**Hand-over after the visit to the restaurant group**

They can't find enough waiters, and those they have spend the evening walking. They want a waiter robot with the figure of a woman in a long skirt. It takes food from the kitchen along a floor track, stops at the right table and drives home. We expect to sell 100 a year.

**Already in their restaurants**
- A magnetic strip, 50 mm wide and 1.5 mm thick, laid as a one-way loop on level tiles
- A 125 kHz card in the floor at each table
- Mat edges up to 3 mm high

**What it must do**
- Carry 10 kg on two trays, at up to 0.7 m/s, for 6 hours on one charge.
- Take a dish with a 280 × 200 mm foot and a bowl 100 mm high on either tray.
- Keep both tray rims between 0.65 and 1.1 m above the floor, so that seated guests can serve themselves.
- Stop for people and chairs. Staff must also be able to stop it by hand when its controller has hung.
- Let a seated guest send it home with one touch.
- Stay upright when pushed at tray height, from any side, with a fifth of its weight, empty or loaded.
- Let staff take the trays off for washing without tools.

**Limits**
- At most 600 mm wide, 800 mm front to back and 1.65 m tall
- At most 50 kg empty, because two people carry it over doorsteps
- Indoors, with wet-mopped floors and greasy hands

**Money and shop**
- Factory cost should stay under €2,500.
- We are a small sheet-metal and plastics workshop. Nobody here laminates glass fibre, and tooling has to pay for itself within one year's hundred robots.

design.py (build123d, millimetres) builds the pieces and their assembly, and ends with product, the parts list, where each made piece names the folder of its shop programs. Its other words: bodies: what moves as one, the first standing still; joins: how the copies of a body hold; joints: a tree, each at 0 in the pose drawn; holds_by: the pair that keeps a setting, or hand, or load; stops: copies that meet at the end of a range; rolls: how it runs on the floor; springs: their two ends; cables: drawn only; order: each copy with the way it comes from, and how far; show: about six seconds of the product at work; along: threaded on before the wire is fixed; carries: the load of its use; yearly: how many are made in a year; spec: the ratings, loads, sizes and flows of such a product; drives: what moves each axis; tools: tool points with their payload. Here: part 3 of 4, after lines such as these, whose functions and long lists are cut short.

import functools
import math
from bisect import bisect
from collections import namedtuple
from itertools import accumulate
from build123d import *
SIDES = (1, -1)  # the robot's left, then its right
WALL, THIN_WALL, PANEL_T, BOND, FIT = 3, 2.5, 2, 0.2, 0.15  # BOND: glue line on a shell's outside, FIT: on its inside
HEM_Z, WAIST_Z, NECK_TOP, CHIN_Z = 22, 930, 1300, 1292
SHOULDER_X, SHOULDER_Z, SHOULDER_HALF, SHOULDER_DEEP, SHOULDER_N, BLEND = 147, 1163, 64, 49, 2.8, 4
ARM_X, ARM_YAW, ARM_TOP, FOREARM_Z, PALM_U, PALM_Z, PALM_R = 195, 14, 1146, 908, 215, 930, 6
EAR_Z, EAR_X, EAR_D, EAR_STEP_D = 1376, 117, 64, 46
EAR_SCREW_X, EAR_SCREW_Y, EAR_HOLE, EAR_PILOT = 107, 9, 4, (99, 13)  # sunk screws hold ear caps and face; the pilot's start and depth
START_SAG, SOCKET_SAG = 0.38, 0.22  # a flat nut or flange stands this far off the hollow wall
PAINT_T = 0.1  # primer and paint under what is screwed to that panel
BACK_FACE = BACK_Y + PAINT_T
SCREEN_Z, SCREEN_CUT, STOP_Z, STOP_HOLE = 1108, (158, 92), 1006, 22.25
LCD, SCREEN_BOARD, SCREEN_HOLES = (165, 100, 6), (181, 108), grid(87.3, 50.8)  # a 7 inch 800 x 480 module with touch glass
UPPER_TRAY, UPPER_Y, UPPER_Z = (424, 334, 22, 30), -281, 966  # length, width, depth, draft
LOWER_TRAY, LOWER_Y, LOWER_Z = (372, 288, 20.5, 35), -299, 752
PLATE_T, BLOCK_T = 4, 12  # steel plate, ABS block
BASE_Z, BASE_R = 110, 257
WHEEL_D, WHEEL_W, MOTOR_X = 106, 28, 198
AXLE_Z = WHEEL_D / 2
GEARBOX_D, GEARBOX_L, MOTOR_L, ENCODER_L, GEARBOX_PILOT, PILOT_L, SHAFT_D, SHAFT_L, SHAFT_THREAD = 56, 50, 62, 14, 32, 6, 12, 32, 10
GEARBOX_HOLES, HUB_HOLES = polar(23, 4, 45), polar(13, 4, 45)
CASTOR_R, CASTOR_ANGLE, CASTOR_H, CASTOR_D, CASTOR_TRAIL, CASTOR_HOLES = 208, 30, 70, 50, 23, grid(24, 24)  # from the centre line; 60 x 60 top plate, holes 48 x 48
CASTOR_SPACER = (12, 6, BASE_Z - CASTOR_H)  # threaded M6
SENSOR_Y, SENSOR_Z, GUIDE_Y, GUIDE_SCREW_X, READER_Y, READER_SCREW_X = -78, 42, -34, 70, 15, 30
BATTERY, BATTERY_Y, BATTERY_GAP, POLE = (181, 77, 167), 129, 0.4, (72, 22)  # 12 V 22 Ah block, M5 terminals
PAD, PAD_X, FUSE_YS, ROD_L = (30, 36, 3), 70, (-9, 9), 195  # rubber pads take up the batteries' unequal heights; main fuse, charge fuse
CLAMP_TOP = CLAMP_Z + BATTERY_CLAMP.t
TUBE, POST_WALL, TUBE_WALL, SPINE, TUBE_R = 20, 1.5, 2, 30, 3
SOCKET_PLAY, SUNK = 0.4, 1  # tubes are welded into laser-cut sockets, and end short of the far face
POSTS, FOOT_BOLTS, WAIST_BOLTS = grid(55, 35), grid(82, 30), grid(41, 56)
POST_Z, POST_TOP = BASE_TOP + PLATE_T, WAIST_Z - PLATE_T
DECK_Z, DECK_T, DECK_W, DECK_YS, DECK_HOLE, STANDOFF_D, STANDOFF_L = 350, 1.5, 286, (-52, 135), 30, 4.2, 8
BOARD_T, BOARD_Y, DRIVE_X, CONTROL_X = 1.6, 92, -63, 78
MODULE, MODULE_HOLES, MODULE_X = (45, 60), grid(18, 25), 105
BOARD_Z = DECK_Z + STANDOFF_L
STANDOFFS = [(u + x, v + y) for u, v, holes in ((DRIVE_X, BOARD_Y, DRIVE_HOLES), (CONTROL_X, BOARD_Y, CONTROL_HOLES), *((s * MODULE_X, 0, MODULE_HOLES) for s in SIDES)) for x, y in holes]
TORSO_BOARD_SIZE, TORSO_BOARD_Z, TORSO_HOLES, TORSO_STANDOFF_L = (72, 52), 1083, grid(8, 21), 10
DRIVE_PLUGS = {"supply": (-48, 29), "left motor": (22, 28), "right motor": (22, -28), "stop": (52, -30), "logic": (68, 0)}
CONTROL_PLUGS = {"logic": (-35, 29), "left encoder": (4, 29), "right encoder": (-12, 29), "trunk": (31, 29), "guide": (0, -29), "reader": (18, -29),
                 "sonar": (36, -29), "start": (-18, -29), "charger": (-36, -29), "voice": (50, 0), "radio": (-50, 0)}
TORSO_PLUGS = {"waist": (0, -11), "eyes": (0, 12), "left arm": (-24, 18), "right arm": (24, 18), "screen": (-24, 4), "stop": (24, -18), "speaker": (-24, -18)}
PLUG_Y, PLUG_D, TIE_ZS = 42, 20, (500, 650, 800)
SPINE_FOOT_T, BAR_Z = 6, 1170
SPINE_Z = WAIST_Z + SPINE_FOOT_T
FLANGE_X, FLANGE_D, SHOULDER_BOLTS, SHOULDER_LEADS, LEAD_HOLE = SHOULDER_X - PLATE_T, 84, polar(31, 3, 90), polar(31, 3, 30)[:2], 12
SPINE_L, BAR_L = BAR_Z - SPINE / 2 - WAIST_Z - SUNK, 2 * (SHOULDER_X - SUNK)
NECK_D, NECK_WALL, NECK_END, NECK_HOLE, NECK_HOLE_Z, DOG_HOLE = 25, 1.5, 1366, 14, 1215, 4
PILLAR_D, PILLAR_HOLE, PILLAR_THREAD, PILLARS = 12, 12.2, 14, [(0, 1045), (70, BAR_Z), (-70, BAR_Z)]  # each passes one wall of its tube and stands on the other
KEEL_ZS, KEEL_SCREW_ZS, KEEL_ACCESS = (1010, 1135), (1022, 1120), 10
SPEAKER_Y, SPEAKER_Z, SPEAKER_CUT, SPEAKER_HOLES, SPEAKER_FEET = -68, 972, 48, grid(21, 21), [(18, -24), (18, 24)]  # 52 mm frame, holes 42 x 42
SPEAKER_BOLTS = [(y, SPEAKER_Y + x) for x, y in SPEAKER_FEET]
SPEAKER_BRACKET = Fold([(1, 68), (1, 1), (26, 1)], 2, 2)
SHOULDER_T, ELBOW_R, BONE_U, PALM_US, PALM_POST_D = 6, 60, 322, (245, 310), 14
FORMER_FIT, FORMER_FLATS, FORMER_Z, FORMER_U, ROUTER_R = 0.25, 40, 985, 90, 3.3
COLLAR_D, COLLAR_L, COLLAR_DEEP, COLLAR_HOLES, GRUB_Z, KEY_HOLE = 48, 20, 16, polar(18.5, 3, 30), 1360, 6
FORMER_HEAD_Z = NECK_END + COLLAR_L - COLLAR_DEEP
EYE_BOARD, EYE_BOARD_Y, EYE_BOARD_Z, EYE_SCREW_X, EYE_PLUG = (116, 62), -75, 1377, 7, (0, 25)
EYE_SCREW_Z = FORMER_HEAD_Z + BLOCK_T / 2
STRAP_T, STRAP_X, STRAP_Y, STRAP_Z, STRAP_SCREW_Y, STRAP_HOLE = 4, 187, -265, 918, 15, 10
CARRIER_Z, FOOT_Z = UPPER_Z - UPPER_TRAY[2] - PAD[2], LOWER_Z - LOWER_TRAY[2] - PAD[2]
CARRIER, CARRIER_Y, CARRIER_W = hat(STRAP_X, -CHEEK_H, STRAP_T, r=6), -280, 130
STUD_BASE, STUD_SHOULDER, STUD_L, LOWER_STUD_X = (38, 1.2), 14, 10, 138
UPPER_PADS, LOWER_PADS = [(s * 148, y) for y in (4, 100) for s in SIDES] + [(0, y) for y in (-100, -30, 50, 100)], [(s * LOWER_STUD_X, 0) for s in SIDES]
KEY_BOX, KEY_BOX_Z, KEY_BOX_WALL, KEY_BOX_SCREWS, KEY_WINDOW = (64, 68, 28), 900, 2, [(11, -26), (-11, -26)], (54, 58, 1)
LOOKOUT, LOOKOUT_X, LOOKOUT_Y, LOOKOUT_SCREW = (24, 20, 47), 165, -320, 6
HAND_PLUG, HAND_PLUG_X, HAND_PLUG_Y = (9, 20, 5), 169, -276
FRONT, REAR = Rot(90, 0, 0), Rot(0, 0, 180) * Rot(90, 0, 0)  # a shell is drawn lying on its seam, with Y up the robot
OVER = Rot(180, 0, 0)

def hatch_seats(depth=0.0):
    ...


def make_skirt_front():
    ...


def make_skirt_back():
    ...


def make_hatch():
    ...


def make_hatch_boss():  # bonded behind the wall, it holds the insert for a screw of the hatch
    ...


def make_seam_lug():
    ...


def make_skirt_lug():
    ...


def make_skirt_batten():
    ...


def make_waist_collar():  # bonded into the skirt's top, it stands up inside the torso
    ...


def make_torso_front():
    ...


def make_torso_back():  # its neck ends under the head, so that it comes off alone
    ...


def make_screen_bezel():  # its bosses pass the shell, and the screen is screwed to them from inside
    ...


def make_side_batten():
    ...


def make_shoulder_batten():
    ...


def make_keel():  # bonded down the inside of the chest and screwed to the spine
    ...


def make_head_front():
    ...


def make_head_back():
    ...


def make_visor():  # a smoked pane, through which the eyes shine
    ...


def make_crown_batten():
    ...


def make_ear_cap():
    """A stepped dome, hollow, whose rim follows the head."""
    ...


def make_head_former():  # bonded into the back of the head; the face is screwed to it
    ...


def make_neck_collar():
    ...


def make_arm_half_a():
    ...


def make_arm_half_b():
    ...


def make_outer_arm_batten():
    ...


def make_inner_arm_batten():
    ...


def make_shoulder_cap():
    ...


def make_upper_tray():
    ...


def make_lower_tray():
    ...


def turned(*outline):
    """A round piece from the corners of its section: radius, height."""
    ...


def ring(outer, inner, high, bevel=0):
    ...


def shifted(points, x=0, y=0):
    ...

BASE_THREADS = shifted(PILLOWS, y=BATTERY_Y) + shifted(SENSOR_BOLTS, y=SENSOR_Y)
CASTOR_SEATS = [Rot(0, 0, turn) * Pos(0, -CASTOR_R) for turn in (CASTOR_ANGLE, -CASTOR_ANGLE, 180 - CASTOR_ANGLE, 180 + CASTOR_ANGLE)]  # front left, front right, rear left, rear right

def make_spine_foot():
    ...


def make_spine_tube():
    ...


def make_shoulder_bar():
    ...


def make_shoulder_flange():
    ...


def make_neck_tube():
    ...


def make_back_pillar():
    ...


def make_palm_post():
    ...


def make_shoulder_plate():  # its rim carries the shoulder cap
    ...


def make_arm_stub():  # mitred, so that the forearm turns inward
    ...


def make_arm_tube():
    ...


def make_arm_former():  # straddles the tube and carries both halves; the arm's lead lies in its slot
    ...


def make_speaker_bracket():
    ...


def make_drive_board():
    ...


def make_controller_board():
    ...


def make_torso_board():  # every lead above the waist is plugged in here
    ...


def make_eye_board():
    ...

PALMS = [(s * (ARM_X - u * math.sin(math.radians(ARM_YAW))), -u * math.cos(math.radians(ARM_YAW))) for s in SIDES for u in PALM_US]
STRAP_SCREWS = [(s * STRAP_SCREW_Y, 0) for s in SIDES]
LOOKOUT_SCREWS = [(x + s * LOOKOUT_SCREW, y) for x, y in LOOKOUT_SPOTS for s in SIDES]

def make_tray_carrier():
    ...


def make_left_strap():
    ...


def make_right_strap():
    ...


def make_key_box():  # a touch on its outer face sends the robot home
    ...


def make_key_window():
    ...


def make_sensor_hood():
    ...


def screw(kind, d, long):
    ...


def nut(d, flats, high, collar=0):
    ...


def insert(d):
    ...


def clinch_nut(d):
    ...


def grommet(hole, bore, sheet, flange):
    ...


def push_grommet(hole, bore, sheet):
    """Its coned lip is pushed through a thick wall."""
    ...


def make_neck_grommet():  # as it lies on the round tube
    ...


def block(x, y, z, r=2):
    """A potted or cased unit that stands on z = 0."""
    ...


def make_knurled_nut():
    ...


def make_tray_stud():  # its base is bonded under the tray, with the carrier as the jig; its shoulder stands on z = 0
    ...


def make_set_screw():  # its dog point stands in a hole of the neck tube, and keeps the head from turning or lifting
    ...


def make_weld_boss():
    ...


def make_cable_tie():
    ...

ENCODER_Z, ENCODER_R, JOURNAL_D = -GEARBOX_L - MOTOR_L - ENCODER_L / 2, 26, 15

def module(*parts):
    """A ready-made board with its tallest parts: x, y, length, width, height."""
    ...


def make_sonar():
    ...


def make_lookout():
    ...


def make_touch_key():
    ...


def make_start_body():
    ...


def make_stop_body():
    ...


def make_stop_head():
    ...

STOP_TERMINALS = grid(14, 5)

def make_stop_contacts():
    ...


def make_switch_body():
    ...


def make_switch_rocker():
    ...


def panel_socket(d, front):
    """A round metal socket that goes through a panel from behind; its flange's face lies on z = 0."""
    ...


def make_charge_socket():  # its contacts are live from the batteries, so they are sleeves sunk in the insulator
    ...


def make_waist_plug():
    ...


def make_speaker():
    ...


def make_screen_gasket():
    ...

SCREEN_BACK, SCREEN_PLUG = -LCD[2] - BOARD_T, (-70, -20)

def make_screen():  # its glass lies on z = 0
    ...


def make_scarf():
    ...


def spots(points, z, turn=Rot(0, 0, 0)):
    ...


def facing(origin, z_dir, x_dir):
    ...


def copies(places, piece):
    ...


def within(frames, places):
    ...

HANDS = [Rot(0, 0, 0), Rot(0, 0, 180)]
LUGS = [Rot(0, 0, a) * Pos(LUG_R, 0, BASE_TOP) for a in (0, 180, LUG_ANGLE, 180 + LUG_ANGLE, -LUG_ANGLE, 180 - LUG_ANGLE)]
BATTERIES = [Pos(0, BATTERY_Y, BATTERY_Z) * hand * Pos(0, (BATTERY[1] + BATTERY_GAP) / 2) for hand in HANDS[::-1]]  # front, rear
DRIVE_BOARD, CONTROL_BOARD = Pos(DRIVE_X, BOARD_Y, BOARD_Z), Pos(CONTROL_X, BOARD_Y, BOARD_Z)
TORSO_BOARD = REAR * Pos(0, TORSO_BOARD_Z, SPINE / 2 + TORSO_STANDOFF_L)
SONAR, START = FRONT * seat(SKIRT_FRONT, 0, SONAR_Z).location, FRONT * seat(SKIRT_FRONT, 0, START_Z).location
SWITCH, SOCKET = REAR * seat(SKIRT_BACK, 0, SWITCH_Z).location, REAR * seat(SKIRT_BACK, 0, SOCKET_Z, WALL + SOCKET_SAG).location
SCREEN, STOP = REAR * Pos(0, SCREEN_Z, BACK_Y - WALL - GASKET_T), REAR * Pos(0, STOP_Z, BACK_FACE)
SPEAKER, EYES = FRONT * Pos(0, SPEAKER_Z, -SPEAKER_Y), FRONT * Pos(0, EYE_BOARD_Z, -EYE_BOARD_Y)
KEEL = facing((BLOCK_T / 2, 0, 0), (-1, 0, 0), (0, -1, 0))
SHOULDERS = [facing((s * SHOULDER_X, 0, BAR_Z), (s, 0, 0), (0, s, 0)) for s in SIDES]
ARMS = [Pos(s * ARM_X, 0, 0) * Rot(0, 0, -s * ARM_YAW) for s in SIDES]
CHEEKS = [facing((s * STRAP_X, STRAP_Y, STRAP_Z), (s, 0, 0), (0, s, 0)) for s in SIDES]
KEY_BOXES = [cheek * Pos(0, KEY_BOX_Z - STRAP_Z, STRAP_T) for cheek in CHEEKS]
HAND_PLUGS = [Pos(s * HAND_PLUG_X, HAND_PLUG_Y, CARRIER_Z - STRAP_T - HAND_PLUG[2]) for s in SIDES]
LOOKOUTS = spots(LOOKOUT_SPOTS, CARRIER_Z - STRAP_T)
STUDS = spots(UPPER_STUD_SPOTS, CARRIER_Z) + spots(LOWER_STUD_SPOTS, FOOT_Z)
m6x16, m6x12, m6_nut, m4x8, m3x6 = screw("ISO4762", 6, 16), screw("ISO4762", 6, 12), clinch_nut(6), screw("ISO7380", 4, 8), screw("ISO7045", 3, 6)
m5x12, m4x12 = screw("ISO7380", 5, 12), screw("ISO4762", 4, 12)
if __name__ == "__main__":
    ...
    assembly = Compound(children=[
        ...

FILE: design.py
        *copies(spots(STANDOFFS, DECK_Z), ring(STANDOFF_D, 3, STANDOFF_L)),  # Standoff
        Pos(0, 0, DECK_Z + DECK_T) * grommet(DECK_HOLE, 24, DECK_T, 36),  # Deck grommet-1
        DRIVE_BOARD * make_drive_board(),  # Drive board-1
        CONTROL_BOARD * make_controller_board(),  # Controller board-1
        Pos(MODULE_X, 0, BOARD_Z) * module((0, -24, 14, 6, 7), (0, 24, 8, 6, 7), (-8, 2, 14, 15, 2), (11, 0, 10, 16, 9)),  # Voice module-1
        Pos(-MODULE_X, 0, BOARD_Z) * module((0, -24, 14, 6, 7), (-4, 0, 18, 20, 3), (14, 8, 5, 26, 5)),  # Radio module-1

        *copies(spots(STANDOFFS, BOARD_Z + BOARD_T), m3x6),  # Board screw
        Pos(0, PLUG_Y, POST_TOP) * panel_socket(PLUG_D, 16),  # Waist socket-1
        Pos(0, PLUG_Y, WAIST_Z) * nut(PLUG_D, 23, 3),  # Waist socket nut-1
        Pos(0, PLUG_Y, POST_TOP + 3) * make_waist_plug(),  # Waist plug-1
        *copies([Pos(*POSTS[2], z) for z in TIE_ZS], make_cable_tie()),  # Cable tie
        # skirt
        FRONT * make_skirt_front(),  # Skirt front-1
        REAR * make_skirt_back(),  # Skirt back-1
        *copies([FRONT, REAR], make_skirt_batten()),  # Skirt batten
        Pos(0, 0, WAIST_Z) * make_waist_collar(),  # Waist collar-1
        REAR * make_hatch(),  # Hatch-1
        *copies([REAR * p.location for p in hatch_seats(-BOND / 2 - PANEL_T)], screw("ISO7380", 4, 12)),  # Hatch screw
        *copies([REAR * p.location for p in hatch_seats(WALL + FIT + BLOCK_T)], make_hatch_boss()),  # Hatch boss
        *copies([REAR * p.location for p in hatch_seats(WALL + FIT)], insert(4)),  # Hatch insert
        *copies(LUGS[:2], make_seam_lug()),  # Seam lug
        *copies(LUGS[2:4] + within(LUGS[4:], [Pos(0, 0, BLOCK_T) * OVER]), make_skirt_lug()),  # Skirt lug
        *copies(within(LUGS, [OVER]), insert(5)),  # Lug insert
        *copies(within(LUGS, [Pos(0, 0, -PLATE_T) * OVER]), m5x12),  # Lug screw
        SONAR * make_sonar(),  # Sonar-1
        START * make_start_body(),  # Start button body-1
        START * Pos(0, 0, -0.5) * turned((0, 0), (7.25, 0), (7.25, 2.5), (7, 2.8), (0, 2.8)),  # Start button-1
        START * Pos(0, 0, -WALL - START_SAG) * OVER * Rot(0, 0, 30) * nut(19, 22, 3),  # Start button nut-1
        SWITCH * make_switch_body(),  # Main switch body-1
        SWITCH * Pos(0, 0, 1) * Rot(-10, 0, 0) * make_switch_rocker(),  # Main switch rocker-1
        SOCKET * make_charge_socket(),  # Charge socket-1
        SOCKET * Pos(0, 0, WALL + SOCKET_SAG) * nut(16, 18, 2),  # Charge socket nut-1
        # spine and torso
        Pos(0, 0, WAIST_Z) * make_spine_foot(),  # Spine foot-1
        Pos(0, 0, WAIST_Z + SUNK) * make_spine_tube(),  # Spine tube-1
        facing((-BAR_L / 2, 0, BAR_Z), (1, 0, 0), (0, 0, -1)) * make_shoulder_bar(),  # Shoulder bar-1
        *copies(within(SHOULDERS, [Pos(0, 0, -PLATE_T)]), make_shoulder_flange()),  # Shoulder flange
        Pos(0, 0, BAR_Z + SPINE / 2) * make_neck_tube(),  # Neck tube-1
        Pos(0, 0, NECK_HOLE_Z) * make_neck_grommet(),  # Neck grommet-1
        *copies(within([REAR], spots(PILLARS, TUBE_WALL - SPINE / 2)), make_back_pillar()),  # Back pillar
        *copies(spots(WAIST_BOLTS, SPINE_Z), m6x16),  # Waist bolt
        Pos(0, SPEAKER_Y, SPINE_Z) * Rot(0, 0, 90) * make_speaker_bracket(),  # Speaker bracket-1
        *copies(spots(SPEAKER_BOLTS, SPINE_Z + SPEAKER_BRACKET.t), m4x8),  # Speaker bracket screw
        SPEAKER * make_speaker(),  # Speaker-1
        *copies(within([SPEAKER], spots(SPEAKER_HOLES, 0.8)), screw("ISO7045", 3, 8)),  # Speaker screw
        *copies(within([SPEAKER], spots(SPEAKER_HOLES, -SPEAKER_BRACKET.t, OVER)), nut(3, 5.5, 2.4, 1.6)),  # Speaker nut
        *copies(within([TORSO_BOARD], spots(TORSO_HOLES, -TORSO_STANDOFF_L)), make_weld_boss()),  # Torso standoff
        TORSO_BOARD * make_torso_board(),  # Torso board-1
        *copies(within([TORSO_BOARD], spots(TORSO_HOLES, BOARD_T)), m3x6),  # Torso board screw
        FRONT * make_torso_front(),  # Torso front-1
        *copies([FRONT, REAR], make_side_batten()),  # Side batten
        *copies([FRONT, REAR], make_shoulder_batten()),  # Shoulder batten
        KEEL * make_keel(),  # Keel-1
        *copies(within([REAR], spots([(0, z) for z in KEEL_SCREW_ZS], -SPINE / 2)), insert(5)),  # Keel insert
        *copies(within([REAR], spots([(0, z) for z in KEEL_SCREW_ZS], TUBE_WALL - SPINE / 2)), screw("ISO4762", 5, 10)),  # Keel screw
        REAR * make_torso_back(),  # Torso back-1
        *copies(within([REAR], spots(PILLARS, BACK_FACE)), m5x12),  # Back screw
        SCREEN * make_screen(),  # Screen-1
        SCREEN * make_screen_gasket(),  # Screen gasket-1
        REAR * Pos(0, SCREEN_Z, BACK_FACE) * make_screen_bezel(),  # Screen bezel-1
        *copies(within([SCREEN], spots(SCREEN_HOLES, SCREEN_BACK, OVER)), screw("TAPPING", 2.9, 9.5)),  # Screen screw
        STOP * make_stop_body(),  # Stop button body-1
        STOP * make_stop_head(),  # Stop button-1
        STOP * Pos(0, 0, -PAINT_T - WALL - 6) * ring(29, 22, 6),  # Stop button nut-1
        STOP * make_stop_contacts(),  # Stop button contacts-1
        # arms
        *copies(SHOULDERS, make_shoulder_plate()),  # Shoulder plate
        *copies([facing((s * (SHOULDER_X + SUNK), 0, BAR_Z - TUBE / 2), (s, 0, 0), (0, 1, 0)) for s in SIDES], make_arm_stub()),  # Arm stub
        *copies(within(ARMS, [Pos(0, 0, FOREARM_Z)]), make_arm_tube()),  # Arm tube
        *copies(within(ARMS, spots([(0, -u) for u in PALM_US], FOREARM_Z + TUBE / 2)), make_palm_post()),  # Palm post
        *copies([arm * place * hand for arm, hand in zip(ARMS, HANDS) for place in (Pos(0, 0, FORMER_Z), Pos(0, -FORMER_U, FOREARM_Z) * FRONT)], make_arm_former()),  # Arm former
        *copies(within(ARMS, [Rot(0, 0, -90) * FRONT]), make_arm_half_a()),  # Arm half A
        *copies(within(ARMS, [Rot(0, 0, 90) * FRONT]), make_arm_half_b()),  # Arm half B
        *copies(within(ARMS, [Rot(0, 0, -90) * FRONT]), make_outer_arm_batten()),  # Outer arm batten
        *copies(within(ARMS, [Rot(0, 0, -90) * FRONT]), make_inner_arm_batten()),  # Inner arm batten
        *copies([FRONT, REAR], make_shoulder_cap()),  # Shoulder cap
        *copies(within(SHOULDERS, spots(SHOULDER_BOLTS, -PLATE_T, OVER)), screw("ISO4762", 6, 10)),  # Shoulder screw
        *copies([place * Pos(*hole, -PLATE_T) * OVER for place, hole in zip(SHOULDERS, SHOULDER_LEADS)], push_grommet(LEAD_HOLE, 9, PLATE_T + SHOULDER_T)),  # Shoulder grommet
        # head
        Pos(0, 0, NECK_END - COLLAR_DEEP) * make_neck_collar(),  # Neck collar-1
        REAR * Pos(0, GRUB_Z, NECK_D / 2) * make_set_screw(),  # Set screw-1
        Pos(0, 0, FORMER_HEAD_Z) * make_head_former(),  # Head former-1
        *copies(spots(COLLAR_HOLES, FORMER_HEAD_Z + BLOCK_T), ring(9, 4.3, 0.8)),  # Collar washer
        *copies(spots(COLLAR_HOLES, FORMER_HEAD_Z + BLOCK_T + 0.8), screw("ISO4762", 4, 20)),  # Collar screw
        EYES * make_eye_board(),  # Eye board-1
        *copies(within([EYES], spots([(s * EYE_SCREW_X, EYE_SCREW_Z - EYE_BOARD_Z) for s in SIDES], BOARD_T)), screw("TAPPING", 2.9, 9.5)),  # Eye screw
        FRONT * make_head_front(),  # Head front-1
        REAR * make_head_back(),  # Head back-1
        REAR * make_crown_batten(),  # Crown batten-1
        FRONT * make_visor(),  # Visor-1
        *copies([FRONT, REAR], make_ear_cap()),  # Ear cap
        *copies(within(HANDS, [Pos(EAR_SCREW_X, s * EAR_SCREW_Y, EAR_Z) * Rot(0, 90, 0) for s in SIDES]), screw("TAPPING", 2.9, 19)),  # Ear screw
        FRONT * make_scarf(),  # Scarf-1
        # trays
        Pos(0, CARRIER_Y, CARRIER_Z) * make_tray_carrier(),  # Tray carrier-1
        *copies(spots(PALMS, CARRIER_Z), m5x12),  # Palm screw
        *copies(within(CHEEKS, spots(STRAP_SCREWS, -STRAP_T, OVER)), clinch_nut(5)),  # Strap nut
        Pos(STRAP_X, STRAP_Y, STRAP_Z) * make_left_strap(),  # Left strap-1
        Pos(-STRAP_X, STRAP_Y, STRAP_Z) * make_right_strap(),  # Right strap-1
        *copies(within(CHEEKS, spots(STRAP_SCREWS, STRAP_T)), m5x12),  # Strap screw
        *copies(within(CHEEKS, [Pos(0, 0, STRAP_T)]), push_grommet(STRAP_HOLE, 7, 2 * STRAP_T)),  # Strap grommet
        *copies(KEY_BOXES, make_key_box()),  # Key box
        *copies(within(KEY_BOXES, [Pos(0, 0, KEY_BOX[2] - KEY_WINDOW[2])]), make_key_window()),  # Key window
        *copies(within(KEY_BOXES, [Pos(0, 0, KEY_BOX[2] - KEY_WINDOW[2] - KEY_BOX_WALL - 0.1) * OVER]), make_touch_key()),  # Touch key
        *copies(within(KEY_BOXES, spots(KEY_BOX_SCREWS, -STRAP_T, OVER)), screw("TAPPING", 2.9, 13)),  # Key box screw
        *copies(LOOKOUTS, make_lookout()),  # Obstacle sensor
        *copies(spots(LOOKOUT_SCREWS, CARRIER_Z), screw("ISO7045", 3, 8)),  # Obstacle sensor screw
        *copies(HAND_PLUGS, block(*HAND_PLUG, 0.5)),  # Hand connector
        LOOKOUTS[0] * Pos(0, 0, -LOOKOUT[2]) * make_sensor_hood(),  # Sensor hood-1
        *copies(spots(shifted(UPPER_PADS, y=UPPER_Y), CARRIER_Z) + spots(shifted(LOWER_PADS, y=LOWER_Y), FOOT_Z), block(*PAD)),  # Tray pad
        *copies(STUDS, make_tray_stud()),  # Tray stud
        *copies(within(STUDS, [Pos(0, 0, -STRAP_T) * OVER]), make_knurled_nut()),  # Tray nut
        Pos(0, UPPER_Y, UPPER_Z) * OVER * make_upper_tray(),  # Upper tray-1
        Pos(0, LOWER_Y, LOWER_Z) * OVER * make_lower_tray(),  # Lower tray-1
    ])


# ---------------------------------------------------------------- the product
def named(name, first, last=None):
    return [f"{name}-{k}" for k in range(first, (last or first) + 1)]


def made(material, finish, *names, **more):
    return {name: {"folder": name.lower().replace(" ", "_").replace("-", "_"), "material": material, "finish": finish, **more} for name in names}


def stock(size, *names):
    return {name: {"bought": size} for name in names}


def unit(what, material, finish, grams, **more):
    return {"bought": what, "material": material, "finish": finish, "grams": grams, **more}


def threads(points, d, z0, z1, male=False, pitch=None):
    return [{"male": male, "d": d, "pitch": pitch or {3: 0.5, 4: 0.7, 5: 0.8, 6: 1}.get(d, 1), "from": [x, y, z0], "to": [x, y, z1]} for x, y in points]


def at(place, *point):
    return [round(c, 2) + 0.0 for c in (place * Pos(*point)).position]


def way(place, *vector):
    return [round(c, 4) + 0.0 for c in (place * Pos(*vector)).position - place.position]


def put(names, start=None, travel=40, **more):
    return {"put": [names] if isinstance(names, str) else names, **({"from": start, "travel": travel} if start else {}), **more}


def lead(d, finish, *points, start="body"):
    """A cable through fixed points, the first of them on the body named start; a point may bring its own direction."""
    places = [Vector(p[0] if len(p) == 2 else p) for p in points]
    ways = [Vector(p[1]) if len(p) == 2 else (places[k + 1] - places[k]).normalized() + (places[k] - places[k - 1]).normalized() for k, p in enumerate(points)]
    return {"d": d, "finish": finish, "through": [["body" if k else start, [round(c, 1) for c in p], [round(c, 3) for c in w.normalized()]] for k, (p, w) in enumerate(zip(places, ways))]}


WHITE, BLUE, GREY, STEEL, ALLOY, AXIS = "white paint", "#2a6fd6 paint", "dark grey paint", "mild steel S235", "aluminium 5052-H32", [(0, 0)]
UP, DOWN, AHEAD, BEHIND, LEFT, RIGHT = [0, 0, 1], [0, 0, -1], [0, -1, 0], [0, 1, 0], [1, 0, 0], [-1, 0, 0]
GEARMOTOR = "planetary gear motor 56 mm, 20:1, 24 V 25 W, 150 rpm, 1.6 N m, Hall encoder, output shaft in two ball bearings for 320 N radial"
WHEEL, CASTOR = "polyurethane drive wheel 106 x 28 on an aluminium rim, PCD 26", "swivel castor, top plate 60 x 60, 50 x 20 rubber, 40 kg"
START_BUTTON, STOP_BUTTON = "panel push button 19 mm, momentary, flush, 5 A, lit green 5 V", "mushroom stop button for a 22 mm hole, latching, 2 NC, 3 A"
MAIN_SWITCH, CHARGE_SOCKET = "round snap-in rocker switch for a 23 mm hole and 3 mm panel, 20 A 24 V DC", "round charging socket M16, 3 sunk sleeve contacts, 7 A"
WAIST_SOCKET = "round panel socket M20, 15 pins, 5 A"

PIECES = {
    **made("ABS", BLUE, "Skirt front", "Skirt back", "Hatch"),
    **made("ABS", WHITE, "Torso front", "Torso back", "Arm half A", "Arm half B"),
    **made("ABS", WHITE, "Head front", "Head back", inside="black paint"),  # so that only the eyes show through the visor
    **made("ABS", "white plastic", "Upper tray", "Lower tray", "Seam lug", "Skirt lug", "Hatch boss", "Keel", "Arm former", "Waist collar",
           "Skirt batten", "Side batten", "Shoulder batten", "Outer arm batten", "Inner arm batten"),
    **made("ABS", "black plastic", "Head former", "Crown batten"),
    **made("acrylic", "#14141c clear", "Visor"),
    **made("acrylic", "black plastic", "Key window"),
    **made("PA12", BLUE, "Shoulder cap"),
    **made("PA12", WHITE, "Ear cap", "Key box"),
    **made("PA12", "black paint", "Sensor hood", "Screen bezel"),
    **made(STEEL, GREY, "Left drive arm", "Right drive arm", "Spring stool", "Pivot bracket", "Battery tray", "Battery stop", "Frame foot", "Post", "Deck", "Waist plate",
           "Spine tube", "Shoulder bar", "Shoulder flange", "Neck tube", "Arm stub", "Arm tube"),
    **made(STEEL, GREY, "Base plate", threads=threads(BASE_THREADS, 4, 0, PLATE_T)),
    **made(STEEL, GREY, "Battery clamp", "Spine foot", "Back pillar", "Palm post", "Shoulder plate"),
    **made("free-cutting steel 11SMnPb30", "zinc steel", "Wheel hub", "End washer", "Pivot pin", "Spring pin"),
    **made("aluminium 6061-T6", "aluminium", "Neck collar"),
    **made(ALLOY, "aluminium", "Sensor bracket", "Speaker bracket"),
    **made(ALLOY, WHITE, "Tray carrier", "Left strap", "Right strap"),
    **made("acetal (POM)", "black plastic", "Bump sleeve", "Anti-tip foot"),
    **made("spring steel", "spring steel", "Drive spring"),
    **made("FR4", "green plastic", "Drive board", "Controller board", "Torso board"),
    **made("FR4", "black plastic", "Eye board"),
    **stock("ISO4762 M6x70", "Spring pin screw"),
    **stock("ISO4762 M6x25", "Anti-tip screw"),
    **stock("ISO4762 M6x16", "Bracket bolt", "Spacer bolt", "Foot bolt", "Waist bolt"),
    **stock("ISO4762 M6x12", "Stool bolt", "Castor bolt"),
    **stock("ISO4762 M6x10", "Shoulder screw"),
    **stock("ISO4762 M5x12", "Gearbox screw"),
    **stock("ISO4762 M5x10", "Keel screw"),
    **stock("ISO4762 M4x30", "Battery tray screw"),
    **stock("ISO4762 M4x20", "Collar screw"),
    **stock("ISO4762 M4x12", "Wheel screw", "End screw"),
    **stock("ISO7380 M5x12", "Lug screw", "Back screw", "Palm screw", "Strap screw"),
    **stock("ISO7380 M4x8", "Sensor screw", "Sensor bracket screw", "Speaker bracket screw"),
    **stock("ISO7045 M3x8", "Speaker screw", "Obstacle sensor screw", "Fuse screw"),
    **stock("ISO7045 M3x6", "Board screw", "Torso board screw"),
    **stock("ISO7380 M4x12", "Hatch screw"),
    **stock("TAPPING 2.9x19", "Ear screw"),
    **stock("TAPPING 2.9x13", "Key box screw"),
    **stock("TAPPING 2.9x9.5", "Eye screw", "Screen screw"),
    **stock("ISO2338 4x8", "Dowel"),
    **stock("ISO10511 M3", "Speaker nut"),
    **stock("DIN315 M5", "Wing nut"),
    **stock("ROD M5x195", "Tie rod"),
    **stock("CLINCH M6", "Bracket nut", "Stool nut", "Foot nut", "Spring pin nut", "Waist nut"),
    **stock("CLINCH M5", "Rod nut", "Strap nut"),
    **stock("STANDOFF M3x8", "Standoff"),
    **stock("INSERT M5x8", "Lug insert", "Keel insert"),
    **stock("INSERT M4x8", "Hatch insert"),
    **stock("ISO7089 M4", "Collar washer"),
    **stock("DIN6799 6", "E-clip"),
    "Gearmotor": unit(GEARMOTOR, "steel", "zinc steel", 1250, threads=threads(GEARBOX_HOLES, 5, 0, -10)),
    "Output shaft": unit(GEARMOTOR, "steel", "bright steel", 60, threads=threads(AXIS, 4, SHAFT_L, SHAFT_L - SHAFT_THREAD)),
    "Key": unit("parallel key DIN6885 A 4 x 4 x 16, steel C45", "steel C45", "bright steel", 1.9),
    "Wheel rim": unit(WHEEL, "aluminium", "aluminium", 145),
    "Tyre": unit(WHEEL, "polyurethane rubber", "#c8641e plastic", 100),
    "Castor plate": unit(CASTOR, "zinc steel", "zinc steel", 86),
    "Castor fork": unit(CASTOR, "zinc steel", "zinc steel", 93),
    "Castor wheel": unit(CASTOR, "rubber", "grey", 33),
    "Pivot bush": unit("flanged plain bush 8 x 10 x 5.5, flange 15, plastic", "filled pa6 with solid lubricant", "dark grey plastic", 0.4),
    "Cable bush": unit("nylon snap bushing for a 20 mm hole, 4 mm panel", "pa6", "black plastic", 1, flexible=True),
    "Deck grommet": unit("rubber grommet for a 30 mm hole, 30 x 24, 1.5 mm panel", "rubber", "black rubber", 3),
    "Shoulder grommet": unit("push-in rubber grommet for a 12 mm hole, 12 x 9, 10 mm panel", "rubber", "black rubber", 1),
    "Strap grommet": unit("push-in rubber grommet for a 10 mm hole, 10 x 7, 8 mm panel", "rubber", "black rubber", 0.8),
    "Cable tie": unit("cable tie 3.6 x 150", "pa6", "black plastic", 0.7, flexible=True),
    "Tray spacer": unit("aluminium spacer 10 x 4.3 x 15", "aluminium", "aluminium", 2.6),
    "Torso standoff": unit("tapped weld stud ISO 13918 IT, M3, 5 x 10, steel", "mild steel", GREY, 1.3, threads=threads(AXIS, 3, TORSO_STANDOFF_L, TORSO_STANDOFF_L - 6)),
    "Castor spacer": unit("aluminium round standoff M6 x 40, threaded at both ends, outside 12", "aluminium", "aluminium", 9.5, threads=threads(AXIS, 6, 0, CASTOR_SPACER[2])),
    # With their nuts undone the trays lift off for washing. The studs' bases are perforated
    "Tray stud": unit("bonding fastener, round base 38, shouldered stud M5 x 10, stainless", "stainless steel 304", "stainless steel", 14, threads=threads(AXIS, 5, -1, -STUD_L, True)),
    "Tray nut": unit("flat knurled nut M5, 20 x 5, nickel-plated brass", "brass, nickel plated", "nickel", 10, threads=threads(AXIS, 5, 0, 5)),
    "Neck grommet": unit("rubber grommet for a 14 mm hole, 14 x 10, 1.5 mm wall", "rubber", "black rubber", 0.6),
    "Screen gasket": unit("foam gasket frame for the screen, 165 x 100, 3 mm, drawn squeezed to 2", "foam", "black rubber", 1),
    "Battery liner": unit("self-adhesive foam strip 150 x 12 x 3, drawn squeezed to 1.8", "foam", "black rubber", 0.6),
    **{name: unit("self-adhesive rubber pad 30 x 36 x 3", "rubber", "black rubber", 4) for name in ("Battery pad", "Tray pad")},
    "Terminal boot": unit("rubber boot for an M5 battery terminal", "rubber", "black rubber", 2),
    "Wheel washer": unit("split lock washer for M4, 7 x 4.1 x 1.2", "spring steel", "zinc steel", 0.23),
    "Rod washer": unit("split lock washer for M5, 9.2 x 5.1 x 1.2", "spring steel", "zinc steel", 0.42),
    "Set screw": unit("set screw with dog point ISO 4028 M5 x 12", "steel", "blackened steel", 1.3, threads=threads(AXIS, 5, 0, 9.5, True)),
    "Battery": unit("sealed lead-acid battery 12 V 22 Ah, 181 x 77 x 167, M5 terminals", "ABS", "black plastic", 6000),
    "Fuse holder": unit("blade fuse holder with 15 A 32 V fuse", "pa6", "black plastic", 18),
    "Charge fuse holder": unit("blade fuse holder with 5 A 32 V fuse", "pa6", "black plastic", 18),
    "Guide sensor": unit("magnetic guide sensor, 16 points, 160 mm, 5 V 0.4 W, serial", "ABS", "black plastic", 130, threads=threads([(s * GUIDE_SCREW_X, 0) for s in SIDES], 4, 0, -9)),
    "Card reader": unit("RFID floor card reader 125 kHz, 5 V 0.5 W, serial", "ABS", "black plastic", 80, threads=threads([(s * READER_SCREW_X, 0) for s in SIDES], 4, 0, -9)),
    "Sonar": unit("ultrasonic range module, two 16 mm transducers, 5 V 0.1 W", "aluminium", "black plastic", 9),
    "Obstacle sensor": unit("infrared time-of-flight obstacle sensor, fan 60 degrees wide and 30 high, 0.02 to 2 m, open-collector output at a set distance, 5 V 0.1 W",
                            "ABS", "black plastic", 25, threads=threads([(s * LOOKOUT_SCREW, 0) for s in SIDES], 3, 0, -7)),
    "Touch key": unit("capacitive touch key module, 5 V 0.02 W", "FR4", "green plastic", 5),
    "Hand connector": unit("keyed in-line connector, 4 pins, 1.25 mm pitch, 1 A, on a self-adhesive pad", "pa6", "white plastic", 1),
    "Voice module": unit("MP3 voice module with amplifier, 5 V 3 W, serial", "FR4", "blue plastic", 18),
    "Radio module": unit("433 MHz remote-control receiver module, 5 V 0.1 W", "FR4", "green plastic", 14),
    "Speaker": unit("voice loudspeaker, 52 mm frame, 8 ohm, 5 W", "zinc steel", "black paint", 106),
    "Screen": unit("7 inch serial touch screen module, 800 x 480, board 181 x 108, 5 V 2.5 W", "glass", "black plastic", 270),
    "Start button body": unit(START_BUTTON, "stainless steel 304", "stainless steel", 21.6, threads=threads(AXIS, 19, 0, -16, True)),
    "Start button": unit(START_BUTTON, "pc", "#30e070 plastic", 0.6),
    "Start button nut": unit(START_BUTTON, "nickel brass", "nickel", 4.2, threads=threads(AXIS, 19, 0, 3)),
    "Stop button body": unit(STOP_BUTTON, "pa6", "yellow plastic", 14, threads=threads(AXIS, 22, -13, -0.5, True, 1.5)),
    "Stop button": unit(STOP_BUTTON, "pa6", "red plastic", 14),
    "Stop button nut": unit(STOP_BUTTON, "pa6", "grey plastic", 4, threads=threads(AXIS, 22, 0, 6, pitch=1.5)),
    "Stop button contacts": unit(STOP_BUTTON, "pa6", "grey plastic", 28),
    "Main switch body": unit(MAIN_SWITCH, "pa6", "black plastic", 6),
    "Main switch rocker": unit(MAIN_SWITCH, "pa6", "red plastic", 2.5),
    "Charge socket": unit(CHARGE_SOCKET, "zinc alloy, nickel plated", "nickel", 12, threads=threads(AXIS, 16, 0, 11.5, True)),
    "Charge socket nut": unit(CHARGE_SOCKET, "brass, nickel plated", "nickel", 1.4, threads=threads(AXIS, 16, 0, 2)),
    "Waist socket": unit(WAIST_SOCKET, "zinc alloy, nickel plated", "nickel", 18, threads=threads(AXIS, PLUG_D, 0, 16, True)),
    "Waist socket nut": unit(WAIST_SOCKET, "brass, nickel plated", "nickel", 3, threads=threads(AXIS, PLUG_D, 0, 3)),
    "Waist plug": unit("round keyed cable plug M20, 15 pins, 5 A", "zinc alloy, nickel plated", "nickel", 32, threads=threads(AXIS, PLUG_D, 8, 13)),
    "Scarf": unit("polyester neck scarf 500 x 500", "fabric", "#d23c82 fabric", 22),
}


def pairs(kind, first, *others):
    return [[first, other, kind] for group in others for other in ([group] if isinstance(group, str) else group)]


def wheel_body(k):
    return [f"{name}-{k}" for name in ("Wheel hub", "Output shaft", "Key", "End washer", "End screw", "Wheel rim", "Tyre")] + [
        copy for name in ("Wheel screw", "Wheel washer") for copy in named(name, 4 * k - 3, 4 * k)]


def swing_body(k):
    return [DRIVE_ARMS[k - 1], f"Gearmotor-{k}", *named("Gearbox screw", 4 * k - 3, 4 * k), *named("Pivot bush", 2 * k - 1, 2 * k)]


def arm_joins(k):
    halves, formers = [f"Arm half A-{k}", f"Arm half B-{k}"], named("Arm former", 2 * k - 1, 2 * k)
    return (pairs("weld", f"Arm stub-{k}", f"Shoulder plate-{k}", f"Arm tube-{k}") + pairs("weld", f"Arm tube-{k}", named("Palm post", 2 * k - 1, 2 * k))
            + [join for former in formers for join in pairs("glue", former, f"Arm tube-{k}", halves)]
            + [join for half in halves for join in pairs("glue", half, f"Outer arm batten-{k}", f"Inner arm batten-{k}")]
            + [[*halves, "glue"], [f"Shoulder cap-{k}", f"Shoulder plate-{k}", "glue"]] + pairs("glue", f"Key box-{k}", f"Touch key-{k}", f"Key window-{k}"))


DRIVE_ARMS, SIDE_NAMES, CORNERS = ["Left drive arm-1", "Right drive arm-1"], ("left", "right"), ("front left", "front right", "rear left", "rear right")
LUG_NAMES = named("Seam lug", 1, 2) + named("Skirt lug", 1, 4)
# Screws in tapped metal that have no lock washer go in with medium-strength threadlocker
JOINS = [
    *arm_joins(1), *arm_joins(2),
    *pairs("snap", "Base plate-1", named("Cable bush", 1, 2)),
    *pairs("press", "Base plate-1", named("Bracket nut", 1, 8), named("Foot nut", 1, 4), named("Stool nut", 1, 4), named("Dowel", 1, 6)),
    *[join for k, arm in enumerate(DRIVE_ARMS, 1) for join in pairs("press", arm, named("Pivot bush", 2 * k - 1, 2 * k)) + pairs("press", f"Spring stool-{k}", f"Spring pin nut-{k}")],
    *pairs("press", "Battery tray-1", named("Rod nut", 1, 2)),
    *pairs("press", "Waist plate-1", named("Waist nut", 1, 4), named("Dowel", 7, 8)),
    *pairs("press", "Deck-1", named("Standoff", 1, len(STANDOFFS))),
    *pairs("press", "Tray carrier-1", named("Strap nut", 1, 4)),
    *[[f"Hatch boss-{k}", f"Hatch insert-{k}", "press"] for k in range(1, 5)],
    *pairs("press", "Keel-1", named("Keel insert", 1, 2)),
    *[[lug_name, f"Lug insert-{k}", "press"] for k, lug_name in enumerate(LUG_NAMES, 1)],
    *[join for post in named("Post", 1, 4) for join in pairs("weld", post, "Frame foot-1", "Deck-1", "Waist plate-1")],
    *pairs("weld", "Spine tube-1", "Spine foot-1", "Shoulder bar-1", "Back pillar-1", named("Torso standoff", 1, 4)),
    *pairs("weld", "Shoulder bar-1", "Neck tube-1", named("Shoulder flange", 1, 2), named("Back pillar", 2, 3)),
    *pairs("tie", "Post-3", named("Cable tie", 1, len(TIE_ZS))),
    # Seams, battens and blocks are bonded with a gap-filling methacrylate; the torso's back and the face only lap their battens, and come off for service
    *pairs("glue", "Skirt front-1", "Skirt back-1", named("Skirt lug", 2, 3)),
    *pairs("glue", "Skirt back-1", "Skirt lug-1", "Skirt lug-4", named("Hatch boss", 1, 4)),
    *[join for half in ("Skirt front-1", "Skirt back-1") for join in pairs("glue", half, named("Seam lug", 1, 2), named("Skirt batten", 1, 2), "Waist collar-1")],
    *pairs("glue", "Torso front-1", "Keel-1", named("Side batten", 1, 2), named("Shoulder batten", 1, 2)),
    ["Visor-1", "Head front-1", "glue"],
    *pairs("glue", "Head back-1", "Head former-1", "Crown batten-1"),
    ["Sonar-1", "Skirt front-1", "glue"],  # set in silicone, so that it can be pushed out
    ["Main switch body-1", "Skirt back-1", "snap"],
    *[[f"Terminal boot-{k + 1}", f"Battery-{k // 2 + 1}", "press"] for k in range(4)],
    *pairs("glue", "Battery clamp-1", named("Battery pad", 1, 2)),
    *pairs("glue", "Battery tray-1", named("Battery liner", 1, 2)),
    ["Scarf-1", "Torso front-1", "tie"],
    ["Sensor hood-1", "Obstacle sensor-1", "glue"],
    *pairs("glue", "Tray carrier-1", named("Hand connector", 1, 2)),
    *pairs("glue", "Tray carrier-1", named("Tray pad", 1, 8)), ["Left strap-1", "Tray pad-9", "glue"], ["Right strap-1", "Tray pad-10", "glue"],
    *pairs("glue", "Upper tray-1", named("Tray stud", 1, 4)), *pairs("glue", "Lower tray-1", named("Tray stud", 5, 8)),
]


def drive_steps(k):
    out = (LEFT, RIGHT)[k - 1]
    return [{"group": f"stool {k}", "steps": [put(f"Spring stool-{k}"), put(f"Spring pin nut-{k}", UP, 10)]},
            put(f"@stool {k}", UP, 20), put(named("Stool bolt", 2 * k - 1, 2 * k), UP, 20),
            put(f"Pivot bracket-{k}", DOWN, 20), put(named("Bracket bolt", 4 * k - 3, 4 * k), DOWN, 60),
            {"group": f"drive arm {k}", "steps": [put(DRIVE_ARMS[k - 1]), put(f"Pivot bush-{2 * k - 1}", LEFT, 10), put(f"Pivot bush-{2 * k}", RIGHT, 10)]},
            {"group": f"drive {k}", "steps": [
                put([f"Gearmotor-{k}", f"Output shaft-{k}"]), put(f"@drive arm {k}", out, 110), put(named("Gearbox screw", 4 * k - 3, 4 * k), out),
                put(f"Key-{k}", DOWN, 10), put(f"Wheel hub-{k}", out), put(f"End washer-{k}", out, 10), put(f"End screw-{k}", out, 20),
                put([f"Wheel rim-{k}", f"Tyre-{k}"], out), put(named("Wheel washer", 4 * k - 3, 4 * k), out, 10), put(named("Wheel screw", 4 * k - 3, 4 * k), out, 20),
                put(f"Drive spring-{k}", UP), put(f"Bump sleeve-{k}", UP, 60)]},
            put(f"@drive {k}", DOWN, 90), put(f"Pivot pin-{k}", out, 100), put(named("E-clip", 2 * k - 1, 2 * k), DOWN, 20),
            put(f"Spring pin-{k}", DOWN, 135), put(f"Spring pin screw-{k}", DOWN, 145)]


def castor_steps(k):
    return [put(named("Castor spacer", 4 * k - 3, 4 * k), DOWN, 20), put(named("Spacer bolt", 4 * k - 3, 4 * k), UP, 20),
            put([f"Castor {part}-{k}" for part in ("plate", "fork", "wheel")], DOWN, 75),
            *[put(f"Castor bolt-{n}", path=[[0, 0, -13], [round(c) for c in way(CASTOR_SEATS[k - 1], x, y, 0)], [0, 0, -80]]) for n, (x, y) in enumerate(CASTOR_HOLES, 4 * k - 3)]]


def arm_steps(k):
    s = SIDES[k - 1]
    out, halves = way(ARMS[k - 1], s, 0, 0), [f"Arm half A-{k}", f"Arm half B-{k}"][::s]
    return [{"group": f"inner half {k}", "steps": [put(halves[0]), put([f"Outer arm batten-{k}", f"Inner arm batten-{k}"], out, 20)]},
            {"group": f"arm {k}", "steps": [
                put(f"Arm tube-{k}"), put(named("Palm post", 2 * k - 1, 2 * k), UP, 20), put(f"Arm stub-{k}", [-s, 0, 0], 20), put(f"Shoulder plate-{k}", [-s, 0, 0], 20),
                put(named("Arm former", 2 * k - 1, 2 * k), [-c for c in out], 45), put(f"@inner half {k}", [-c for c in out], 80), put(halves[1], out, 60),
                put(f"Shoulder cap-{k}", [s, 0, 0], 100)]},
            put(f"@arm {k}", [s, 0, 0], 30), put(named("Shoulder screw", 3 * k - 2, 3 * k), [-s, 0, 0], 15), put(f"Shoulder grommet-{k}", [-s, 0, 0], 20)]

def strap_steps(k):
    s = SIDES[k - 1]
    return [put(("Left strap-1", "Right strap-1")[k - 1], [s, 0, 0], 80), put(named("Strap screw", 2 * k - 1, 2 * k), [s, 0, 0], 20), put(f"Strap grommet-{k}", [s, 0, 0], 20),
            {"group": f"key {k}", "steps": [put(f"Key box-{k}"), put(f"Touch key-{k}", [-s, 0, 0]), put(f"Key window-{k}", [s, 0, 0], 10)]},
            put(f"@key {k}", [s, 0, 0], 20), put(named("Key box screw", 2 * k - 1, 2 * k), [-s, 0, 0], 15)]


def from_the_sides(name, rise):
    return [put([f"{name}-{k}" for k, (x, y) in enumerate(STANDOFFS, 1) if x * s > 0], path=[[0, 0, rise], [s * 160, 0, 0]]) for s in SIDES]


ORDER = [
    put("Base plate-1"), put(named("Bracket nut", 1, 8), UP, 10), put(named("Foot nut", 1, 4) + named("Stool nut", 1, 4), DOWN, 10),
    put(named("Dowel", 1, 4), DOWN, 10), put(named("Dowel", 5, 6), UP, 10), put(named("Cable bush", 1, 2), UP, 15),
    {"group": "frame", "steps": [
        put("Frame foot-1"), put(named("Post", 1, 4), UP), put("Deck-1", UP, 600), put("Waist plate-1", UP),
        put(named("Waist nut", 1, 4), DOWN, 15), put(named("Dowel", 7, 8), UP, 10), *from_the_sides("Standoff", -15), put("Deck grommet-1", UP, 15),
        put("Waist socket-1", DOWN), put("Waist socket nut-1", UP, 20)]},
    put("@frame", UP), put(named("Foot bolt", 1, 4), UP, 25),
    *drive_steps(1), *drive_steps(2),
    *[step for k in range(1, 5) for step in castor_steps(k)], put(named("Anti-tip foot", 1, 4), DOWN, 20), put(named("Anti-tip screw", 1, 4), UP, 30),
    {"group": "floor sensors", "steps": [put("Sensor bracket-1"), put(["Guide sensor-1", "Card reader-1"], DOWN, 20), put(named("Sensor screw", 1, 4), UP, 15)]},
    put("@floor sensors", DOWN), put(named("Sensor bracket screw", 1, 4), DOWN, 15),
    put(named("Tray spacer", 1, 4), UP, 20),
    {"group": "battery tray", "steps": [put("Battery tray-1"), put(named("Rod nut", 1, 2), DOWN, 10), put(named("Battery liner", 1, 2), UP, 20)]},
    put("@battery tray", UP, 20), put(named("Battery stop", 1, 2), UP, 20), put(named("Battery tray screw", 1, 4), UP, 30), put(named("Tie rod", 1, 2), UP, 15),
    put("Battery-1", path=[[0, 0, 24], [0, 200, 0]]), put("Battery-2", path=[[0, 0, 24], [0, 120, 0]]),
    {"group": "clamp", "steps": [
        put("Battery clamp-1"), put(named("Battery pad", 1, 2), DOWN, 10), put(["Fuse holder-1", "Charge fuse holder-1"], UP, 20), put(named("Fuse screw", 1, 4), UP, 15)]},
    put("@clamp", path=[[0, 0, 19], [0, 120, 0]]), put(named("Rod washer", 1, 2), UP, 20), put(named("Wing nut", 1, 2), UP, 20), put(named("Terminal boot", 1, 4), UP, 10),
    put(["Drive board-1", "Controller board-1"], path=[[0, 0, 10], [0, 170, 0]]),
    put("Voice module-1", path=[[0, 0, 10], [100, 0, 0]]), put("Radio module-1", path=[[0, 0, 10], [-100, 0, 0]]),
    *from_the_sides("Board screw", 25),
    put(named("Cable tie", 1, len(TIE_ZS)), in_place="tied"),
    *[step for k, lug_name in enumerate(LUG_NAMES, 1) for step in [{"group": f"lug {k}", "steps": [put(lug_name), put(f"Lug insert-{k}", DOWN, 12)]}]],
    *[{"group": f"boss {k}", "steps": [put(f"Hatch boss-{k}"), put(f"Hatch insert-{k}", way(REAR * p.location, 0, 0, 1), 12)]} for k, p in enumerate(hatch_seats(), 1)],
    {"group": "skirt back", "steps": [
        put("Skirt back-1"), *[put(f"@boss {k}", AHEAD, 20) for k in range(1, 5)], put("@lug 3", AHEAD, 30), put("@lug 6", AHEAD, 30), put(["Main switch body-1", "Main switch rocker-1"], way(SWITCH, 0, 0, 1)),
        put("Charge socket-1", way(SOCKET, 0, 0, -1), 20), put("Charge socket nut-1", way(SOCKET, 0, 0, 1), 15)]},
    {"group": "skirt", "steps": [
        put("Skirt front-1"), put("Sonar-1", way(SONAR, 0, 0, -1), 20), put(["Start button body-1", "Start button-1"], way(START, 0, 0, 1), 45),
        put("Start button nut-1", way(START, 0, 0, -1)), put("@lug 4", BEHIND, 30), put("@lug 5", BEHIND, 30), put(named("Skirt batten", 1, 2), BEHIND, 30),
        put("@lug 1", RIGHT, 30), put("@lug 2", LEFT, 30), put("Waist collar-1", BEHIND, 100), put("@skirt back", BEHIND, 100)]},
    put("@skirt", UP, 940), put(named("Lug screw", 1, 6), DOWN, 15),
    {"group": "spine", "steps": [
        put("Spine foot-1"), put("Spine tube-1", UP), put("Shoulder bar-1", UP), put("Shoulder flange-1", LEFT, 20), put("Shoulder flange-2", RIGHT, 20),
        put("Neck tube-1", UP), put(named("Back pillar", 1, 3), BEHIND), put(named("Torso standoff", 1, 4), BEHIND, 15)]},
    put("@spine", UP), put(named("Waist bolt", 1, 4), UP, 20), put("Neck grommet-1", BEHIND, 15),
    put("Torso board-1", BEHIND, 20), put(named("Torso board screw", 1, 4), BEHIND, 15), put("Waist plug-1", UP, 20),
    put("Speaker bracket-1", UP, 20), put(named("Speaker bracket screw", 1, 2), UP, 12), put("Speaker-1", AHEAD), put(named("Speaker screw", 1, 4), AHEAD, 12), put(named("Speaker nut", 1, 4), BEHIND, 8),
    *arm_steps(1), *arm_steps(2),
    {"group": "keel", "steps": [put("Keel-1"), put(named("Keel insert", 1, 2), BEHIND, 12)]},
    {"group": "chest", "steps": [put("Torso front-1"), put("@keel", BEHIND, 120), put(named("Side batten", 1, 2) + named("Shoulder batten", 1, 2), BEHIND, 20)]},
    put("@chest", path=[[0, -100, 0], [0, 0, 450]]), put(named("Keel screw", 1, 2), BEHIND, 45),
    # The eyes' lead is drawn up the neck and plugged in before the face goes on
    {"group": "head", "steps": [
        put("Head former-1"), put("Neck collar-1", DOWN, 20), put(named("Collar washer", 1, 3), UP, 10), put(named("Collar screw", 1, 3), UP, 25), put("Head back-1", BEHIND, 120),
        put("Crown batten-1", AHEAD, 90), put("Eye board-1", AHEAD, 15), put(named("Eye screw", 1, 2), AHEAD, 30)]},
    put("@head", UP, 90), put("Set screw-1", BEHIND, 100),
    {"group": "face", "steps": [put("Head front-1"), put("Visor-1", BEHIND, 110)]},
    put("@face", AHEAD, 120), put("Ear cap-1", LEFT, 20), put(named("Ear screw", 1, 2), LEFT, 30), put("Ear cap-2", RIGHT, 20), put(named("Ear screw", 3, 4), RIGHT, 30),
    {"group": "carrier", "steps": [
        put("Tray carrier-1"), put(named("Strap nut", 1, 2), RIGHT, 10), put(named("Strap nut", 3, 4), LEFT, 10), *strap_steps(1), *strap_steps(2),
        put(named("Obstacle sensor", 1, 3), DOWN, 20), put(named("Obstacle sensor screw", 1, 6), UP, 12), put(named("Hand connector", 1, 2), DOWN, 45)]},
    put("@carrier", path=[[0, 0, 5], [0, -250, 0]]), put(named("Palm screw", 1, 4), UP, 15), put("Sensor hood-1", path=[[0, 0, -5], [0, -140, 0]]),
    put(named("Tray pad", 1, 10), UP, 10),
    {"group": "lower tray", "steps": [put("Lower tray-1"), put(named("Tray stud", 5, 8), DOWN, 15)]},
    {"group": "upper tray", "steps": [put("Upper tray-1"), put(named("Tray stud", 1, 4), DOWN, 15)]},
    put("@lower tray", path=[[0, 0, 16], [0, -320, 0]]), put("@upper tray", UP), put(named("Tray nut", 1, 8), path=[[0, 0, -80], [0, -300, 0]]),
    # The back is held off while the leads of screen and stop button are plugged into the torso board; their service loops are laid in beside the spine as it goes on
    {"group": "back", "steps": [
        put("Torso back-1"), put("Screen bezel-1", BEHIND, 20), put("Screen gasket-1", AHEAD, 15), put("Screen-1", AHEAD, 110), put(named("Screen screw", 1, 4), AHEAD, 12),
        put(["Stop button body-1", "Stop button-1"], BEHIND, 20), put("Stop button nut-1", AHEAD, 15), put("Stop button contacts-1", AHEAD, 15)]},
    put("@back", BEHIND, 120), put(named("Back screw", 1, 3), BEHIND, 15),
    put("Hatch-1", BEHIND), *[put(f"Hatch screw-{k}", way(REAR * p.location, 0, 0, 1), 15) for k, p in enumerate(hatch_seats(), 1)],
    put("Scarf-1", in_place="tied"),
]

# Rails
#   24 V, 15 A: two 12 V batteries in series, through the 15 A fuse and the main switch to an XT60 plug on the drive board; it feeds both bridges, 7 A peak.
#   Charging, 3 A: from the charge socket through a 5 A fuse of its own, joining between the 15 A fuse and the switch.
#   24 V, 0.5 A: behind resettable fuse F1 on the drive board, for the thin leads: stop circuit and battery gauge.
#   5 V, 3 A: step-down converter on the drive board, by the logic lead to the controller, which passes it to every sensor and module.
# Stop circuit
#   Each motor hangs on its bridge by two relays, K1 in one lead and K2 in the other. Either relay, when it drops, cuts both motors off and shorts them through a resistor.
#   The stop button's first contact lies in series with their coils. K3 drops with them, and only the start button pulls all three in again.
#   Its second contact tells the controller, which also reads the motor leads for a welded contact before each start.
# Loads
#   Each motor: its own DRV8871 bridge, limited to 3.2 A; motor lead. Each Hall encoder: controller input; encoder lead.
#   Guide sensor, card reader, sonar, start button, radio and voice modules, charger pin: controller; a lead each.
#   The waist plug's 15 pins take one core each: 11 of the trunk from the controller, 2 of the stop lead from the drive board, 2 of the speaker lead from the voice module.
#   They end at the torso board, which has a keyed socket each for screen, eye board (5 V, 0.2 A), stop button, speaker and both arms.
#   The leads of screen and stop button each have a service loop, so that the torso's back can be held 200 off while they are plugged in.
#   Each arm's lead ends at the hand connector, from which the carrier's own leads go to the obstacle sensor and the touch key.
#   The middle obstacle sensor shares the right hand's line. The robot neither sets off nor goes on while any of the three, or the sonar, sees something.
BLACK, RED, PALE = "black rubber", "red plastic", "grey plastic"


def plug(board_place, x, y, rise=24):
    """The last stretch of a lead that comes down onto a socket on a board."""
    return [(at(board_place, x, y, z), way(board_place, 0, 0, -1)) for z in (rise, BOARD_T)]


def back(points):
    return [(p[0], [-c for c in p[1]]) if len(p) == 2 else p for p in points[::-1]]


def arch(start, end, rise=22):
    """From the top of one plug over to the top of another."""
    a, b = Vector(start[0][0]), Vector(end[0][0])
    return back(start) + [(tuple((a + b) / 2 + Vector(0, 0, rise)), tuple(b - a))] + end


def from_pole(k, s, aside=0):
    """Out of a battery terminal through its boot's spout."""
    return [(at(BATTERIES[k], s * x, POLE[1] + aside, BATTERY[2] + 4.4), way(BATTERIES[k], -s, 0, 0)) for x in (POLE[0] - 3, POLE[0] - 20)]


def to_drive(name, dx=0):
    x, y = DRIVE_PLUGS[name]
    return plug(DRIVE_BOARD, x + dx, y)


def to_control(name):
    return plug(CONTROL_BOARD, *CONTROL_PLUGS[name])


def to_torso(name, rise=12, dx=0):
    x, y = TORSO_PLUGS[name]
    return plug(TORSO_BOARD, x + dx, y, rise)


def to_module(s, y):
    return plug(Pos(s * MODULE_X, 0, BOARD_Z + 7), 0, y)


def motor_leads(s, side):
    """They leave the swinging motor in a slack bow."""
    x, top = s * (MOTOR_X + ENCODER_Z), AXLE_Z + ENCODER_R
    return [lead(4, finish, ((x, y, top), UP), ((x - s * 21, y, top + 21), (-s, 0, 0)), ((s * 24, y, top + 10), (-s, 0, 0)), ((s * 3, y, BASE_Z), UP),
                 *arch([((s * 3, y, BOARD_Z + 24), DOWN), ((s * 3, y, DECK_Z - 10), DOWN)], end, rise), start=f"{side} drive arm")
            for y, finish, end, rise in ((3, RED, to_drive(f"{side} motor"), 34 + 6 * s), (-3, PALE, to_control(f"{side} encoder"), 54 - 4 * s))]


def stop_wire(k):
    """The four lie side by side in their service loop, in the right half of the torso."""
    (x, y), aside = STOP_TERMINALS[k], STOP_FAN[k]
    loop = [(tuple(Vector(point) + Vector(heading).cross(Vector(UP)).normalized() * aside), heading) for point, heading in STOP_LOOP]
    return lead(2, RED, *back(to_torso("stop", 8, -aside)), *loop, (at(STOP, x, y, -57), BEHIND), (at(STOP, x, y, -45), BEHIND))


def over_the_front(name):
    """Up past the deck's front edge and down onto the controller."""
    end = to_control(name)
    x, y = end[0][0][0], DECK_YS[0] - 10
    return arch([((x, y, BOARD_Z + 24), DOWN), ((x, y, DECK_Z - 30), DOWN)], end, 36)


def trunk(d, finish, source, dy):
    x, y = POSTS[2][0] - TUBE / 2 - 4, POSTS[2][1] + dy
    return lead(d, finish, *back(source), (x - 8, y + 2 * dy + 8, TIE_ZS[0] - 50), ((x, y, TIE_ZS[0] - 6), UP), ((x, y, TIE_ZS[-1] + 20), UP),
                ((dy * 0.7, PLUG_Y, POST_TOP - 30), UP), ((dy * 0.7, PLUG_Y, POST_TOP - 12), UP))


def arm_leads(k, side):
    s, arm, hole = SIDES[k], ARMS[k], SHOULDER_LEADS[0]
    inside = lambda across, u, z, *heading: (at(arm, s * across, -u, z), way(arm, s * heading[0], -heading[1], heading[2]))
    hand = lambda dx, end: (at(HAND_PLUGS[k], s * dx, end * HAND_PLUG[1] / 2, HAND_PLUG[2] / 2), AHEAD)
    return [lead(3, PALE, *back(to_torso(f"{side} arm")), (s * 60, 50, 1128), (s * 108, 32, 1180), ((s * (FLANGE_X - 8), hole[0], BAR_Z + hole[1]), (s, 0, 0)),
                 ((s * (SHOULDER_X + 14), hole[0], BAR_Z + hole[1]), (s, 0, 0)), (s * 194, 21, 1174), inside(16, -4, ARM_TOP - 2, 0, 0.2, -1), inside(17, 0, 1090, 0, 0, -1),
                 inside(17, 0, FOREARM_Z + ELBOW_R, 0, 0, -1), inside(17, ELBOW_R, FOREARM_Z, 0, 1, 0), inside(15, PALM_U - 30, FOREARM_Z + 2, 0, 1, 0.1),
                 inside(13, PALM_U + 14, PALM_Z - 1, 0.3, 1, 0.5), inside(26, PALM_U + 36, PALM_Z + 4, 0.9, 1, 0), hand(0, 1)),
            lead(2, PALE, hand(-2, -1), (at(LOOKOUTS[k], 0, LOOKOUT[1] / 2 + 3, -24), AHEAD)),
            lead(2, PALE, hand(2, -1), ((s * (HAND_PLUG_X + 4), HAND_PLUG_Y - 19, STRAP_Z + 8), DOWN), ((s * (HAND_PLUG_X + 2), STRAP_Y - 14, STRAP_Z), BEHIND),
                 ((s * (STRAP_X - STRAP_T - 3), STRAP_Y, STRAP_Z), (s, 0, 0)), ((s * (STRAP_X + STRAP_T + 2), STRAP_Y, STRAP_Z), (s, 0, 0)), (at(KEY_BOXES[k], 0, 0, KEY_BOX[2] - 9), (s, 0, -0.5)))]


STOP_FAN = (-3.3, 1.1, -1.1, 3.3)
STOP_LOOP = [((-50, 52, 1062), RIGHT), ((-96, 8, 1054), AHEAD), ((-72, -42, 1042), LEFT), ((-46, -8, 1022), BEHIND), ((-32, 22, 1014), (1, 1, -0.3))]
SCREEN_LOOP = [((46, 60, 1084), LEFT), ((102, 8, 1068), AHEAD), ((78, -48, 1078), RIGHT), ((54, -14, 1094), BEHIND), ((72, 44, 1097), (0, 1, -0.1))]
FUSE_Z, MAIN_Y, CHARGE_Y = CLAMP_TOP + 14, *(BATTERY_Y + y for y in FUSE_YS)
CABLES = [
    lead(4, RED, *from_pole(0, 1), (-29, 86, 324), ((-40, BATTERY_Y, 341), BEHIND), (-29, 172, 324), *back(from_pole(1, -1))),
    lead(4, RED, *from_pole(0, -1), (25, 66, 337), (48, 106, 346), ((20, MAIN_Y, FUSE_Z), RIGHT)),
    lead(4, RED, ((-20, MAIN_Y, FUSE_Z), RIGHT), (-56, 126, 324), (-66, 156, 338), (-52, 166, 400), (-22, 130, 520), (at(SWITCH, 0, -3.5, -25), way(SWITCH, 0, 0, 1))),
    lead(4, RED, (at(SWITCH, 0, 3.5, -25), way(SWITCH, 0, 0, -1)), (-40, 116, 530), *to_drive("supply", -3.6)),
    lead(4, BLACK, *from_pole(1, 1, -1.8), (23, 174, 345), ((-50, 140, 440), (-1, -0.3, 0)), *to_drive("supply", 3.6)),
    lead(3, RED, ((-20, MAIN_Y - 2, FUSE_Z - 4), RIGHT), ((-82, BATTERY_Y - 1, FUSE_Z - 3), BEHIND), ((-20, CHARGE_Y, FUSE_Z - 4), LEFT)),
    lead(3, RED, ((20, CHARGE_Y, FUSE_Z), LEFT), (46, 144, 328), (50, 160, 380), (16, 152, 480), (at(SOCKET, 0, 4, -12), way(SOCKET, 0, 0, 1))),
    lead(3, BLACK, *from_pole(1, 1, 2.2), (30, 190, 345), (18, 164, 470), (at(SOCKET, -3.5, -2, -12), way(SOCKET, 0, 0, 1))),
    lead(3, PALE, (at(SOCKET, 3.5, -2, -12), way(SOCKET, 0, 0, -1)), (20, 100, 476), *to_control("charger")),
    *motor_leads(1, "left"), *motor_leads(-1, "right"),
    lead(6, PALE, *arch(to_drive("logic"), to_control("logic"), 24)),
    lead(4, PALE, *arch(to_control("voice"), to_module(1, -24), 50)),
    lead(4, PALE, *back(to_control("radio")), ((-30, 78, 434), (-1, -0.3, 0)), ((-92, 36, 428), (-0.4, -1, -0.2)), *to_module(-1, -24)),
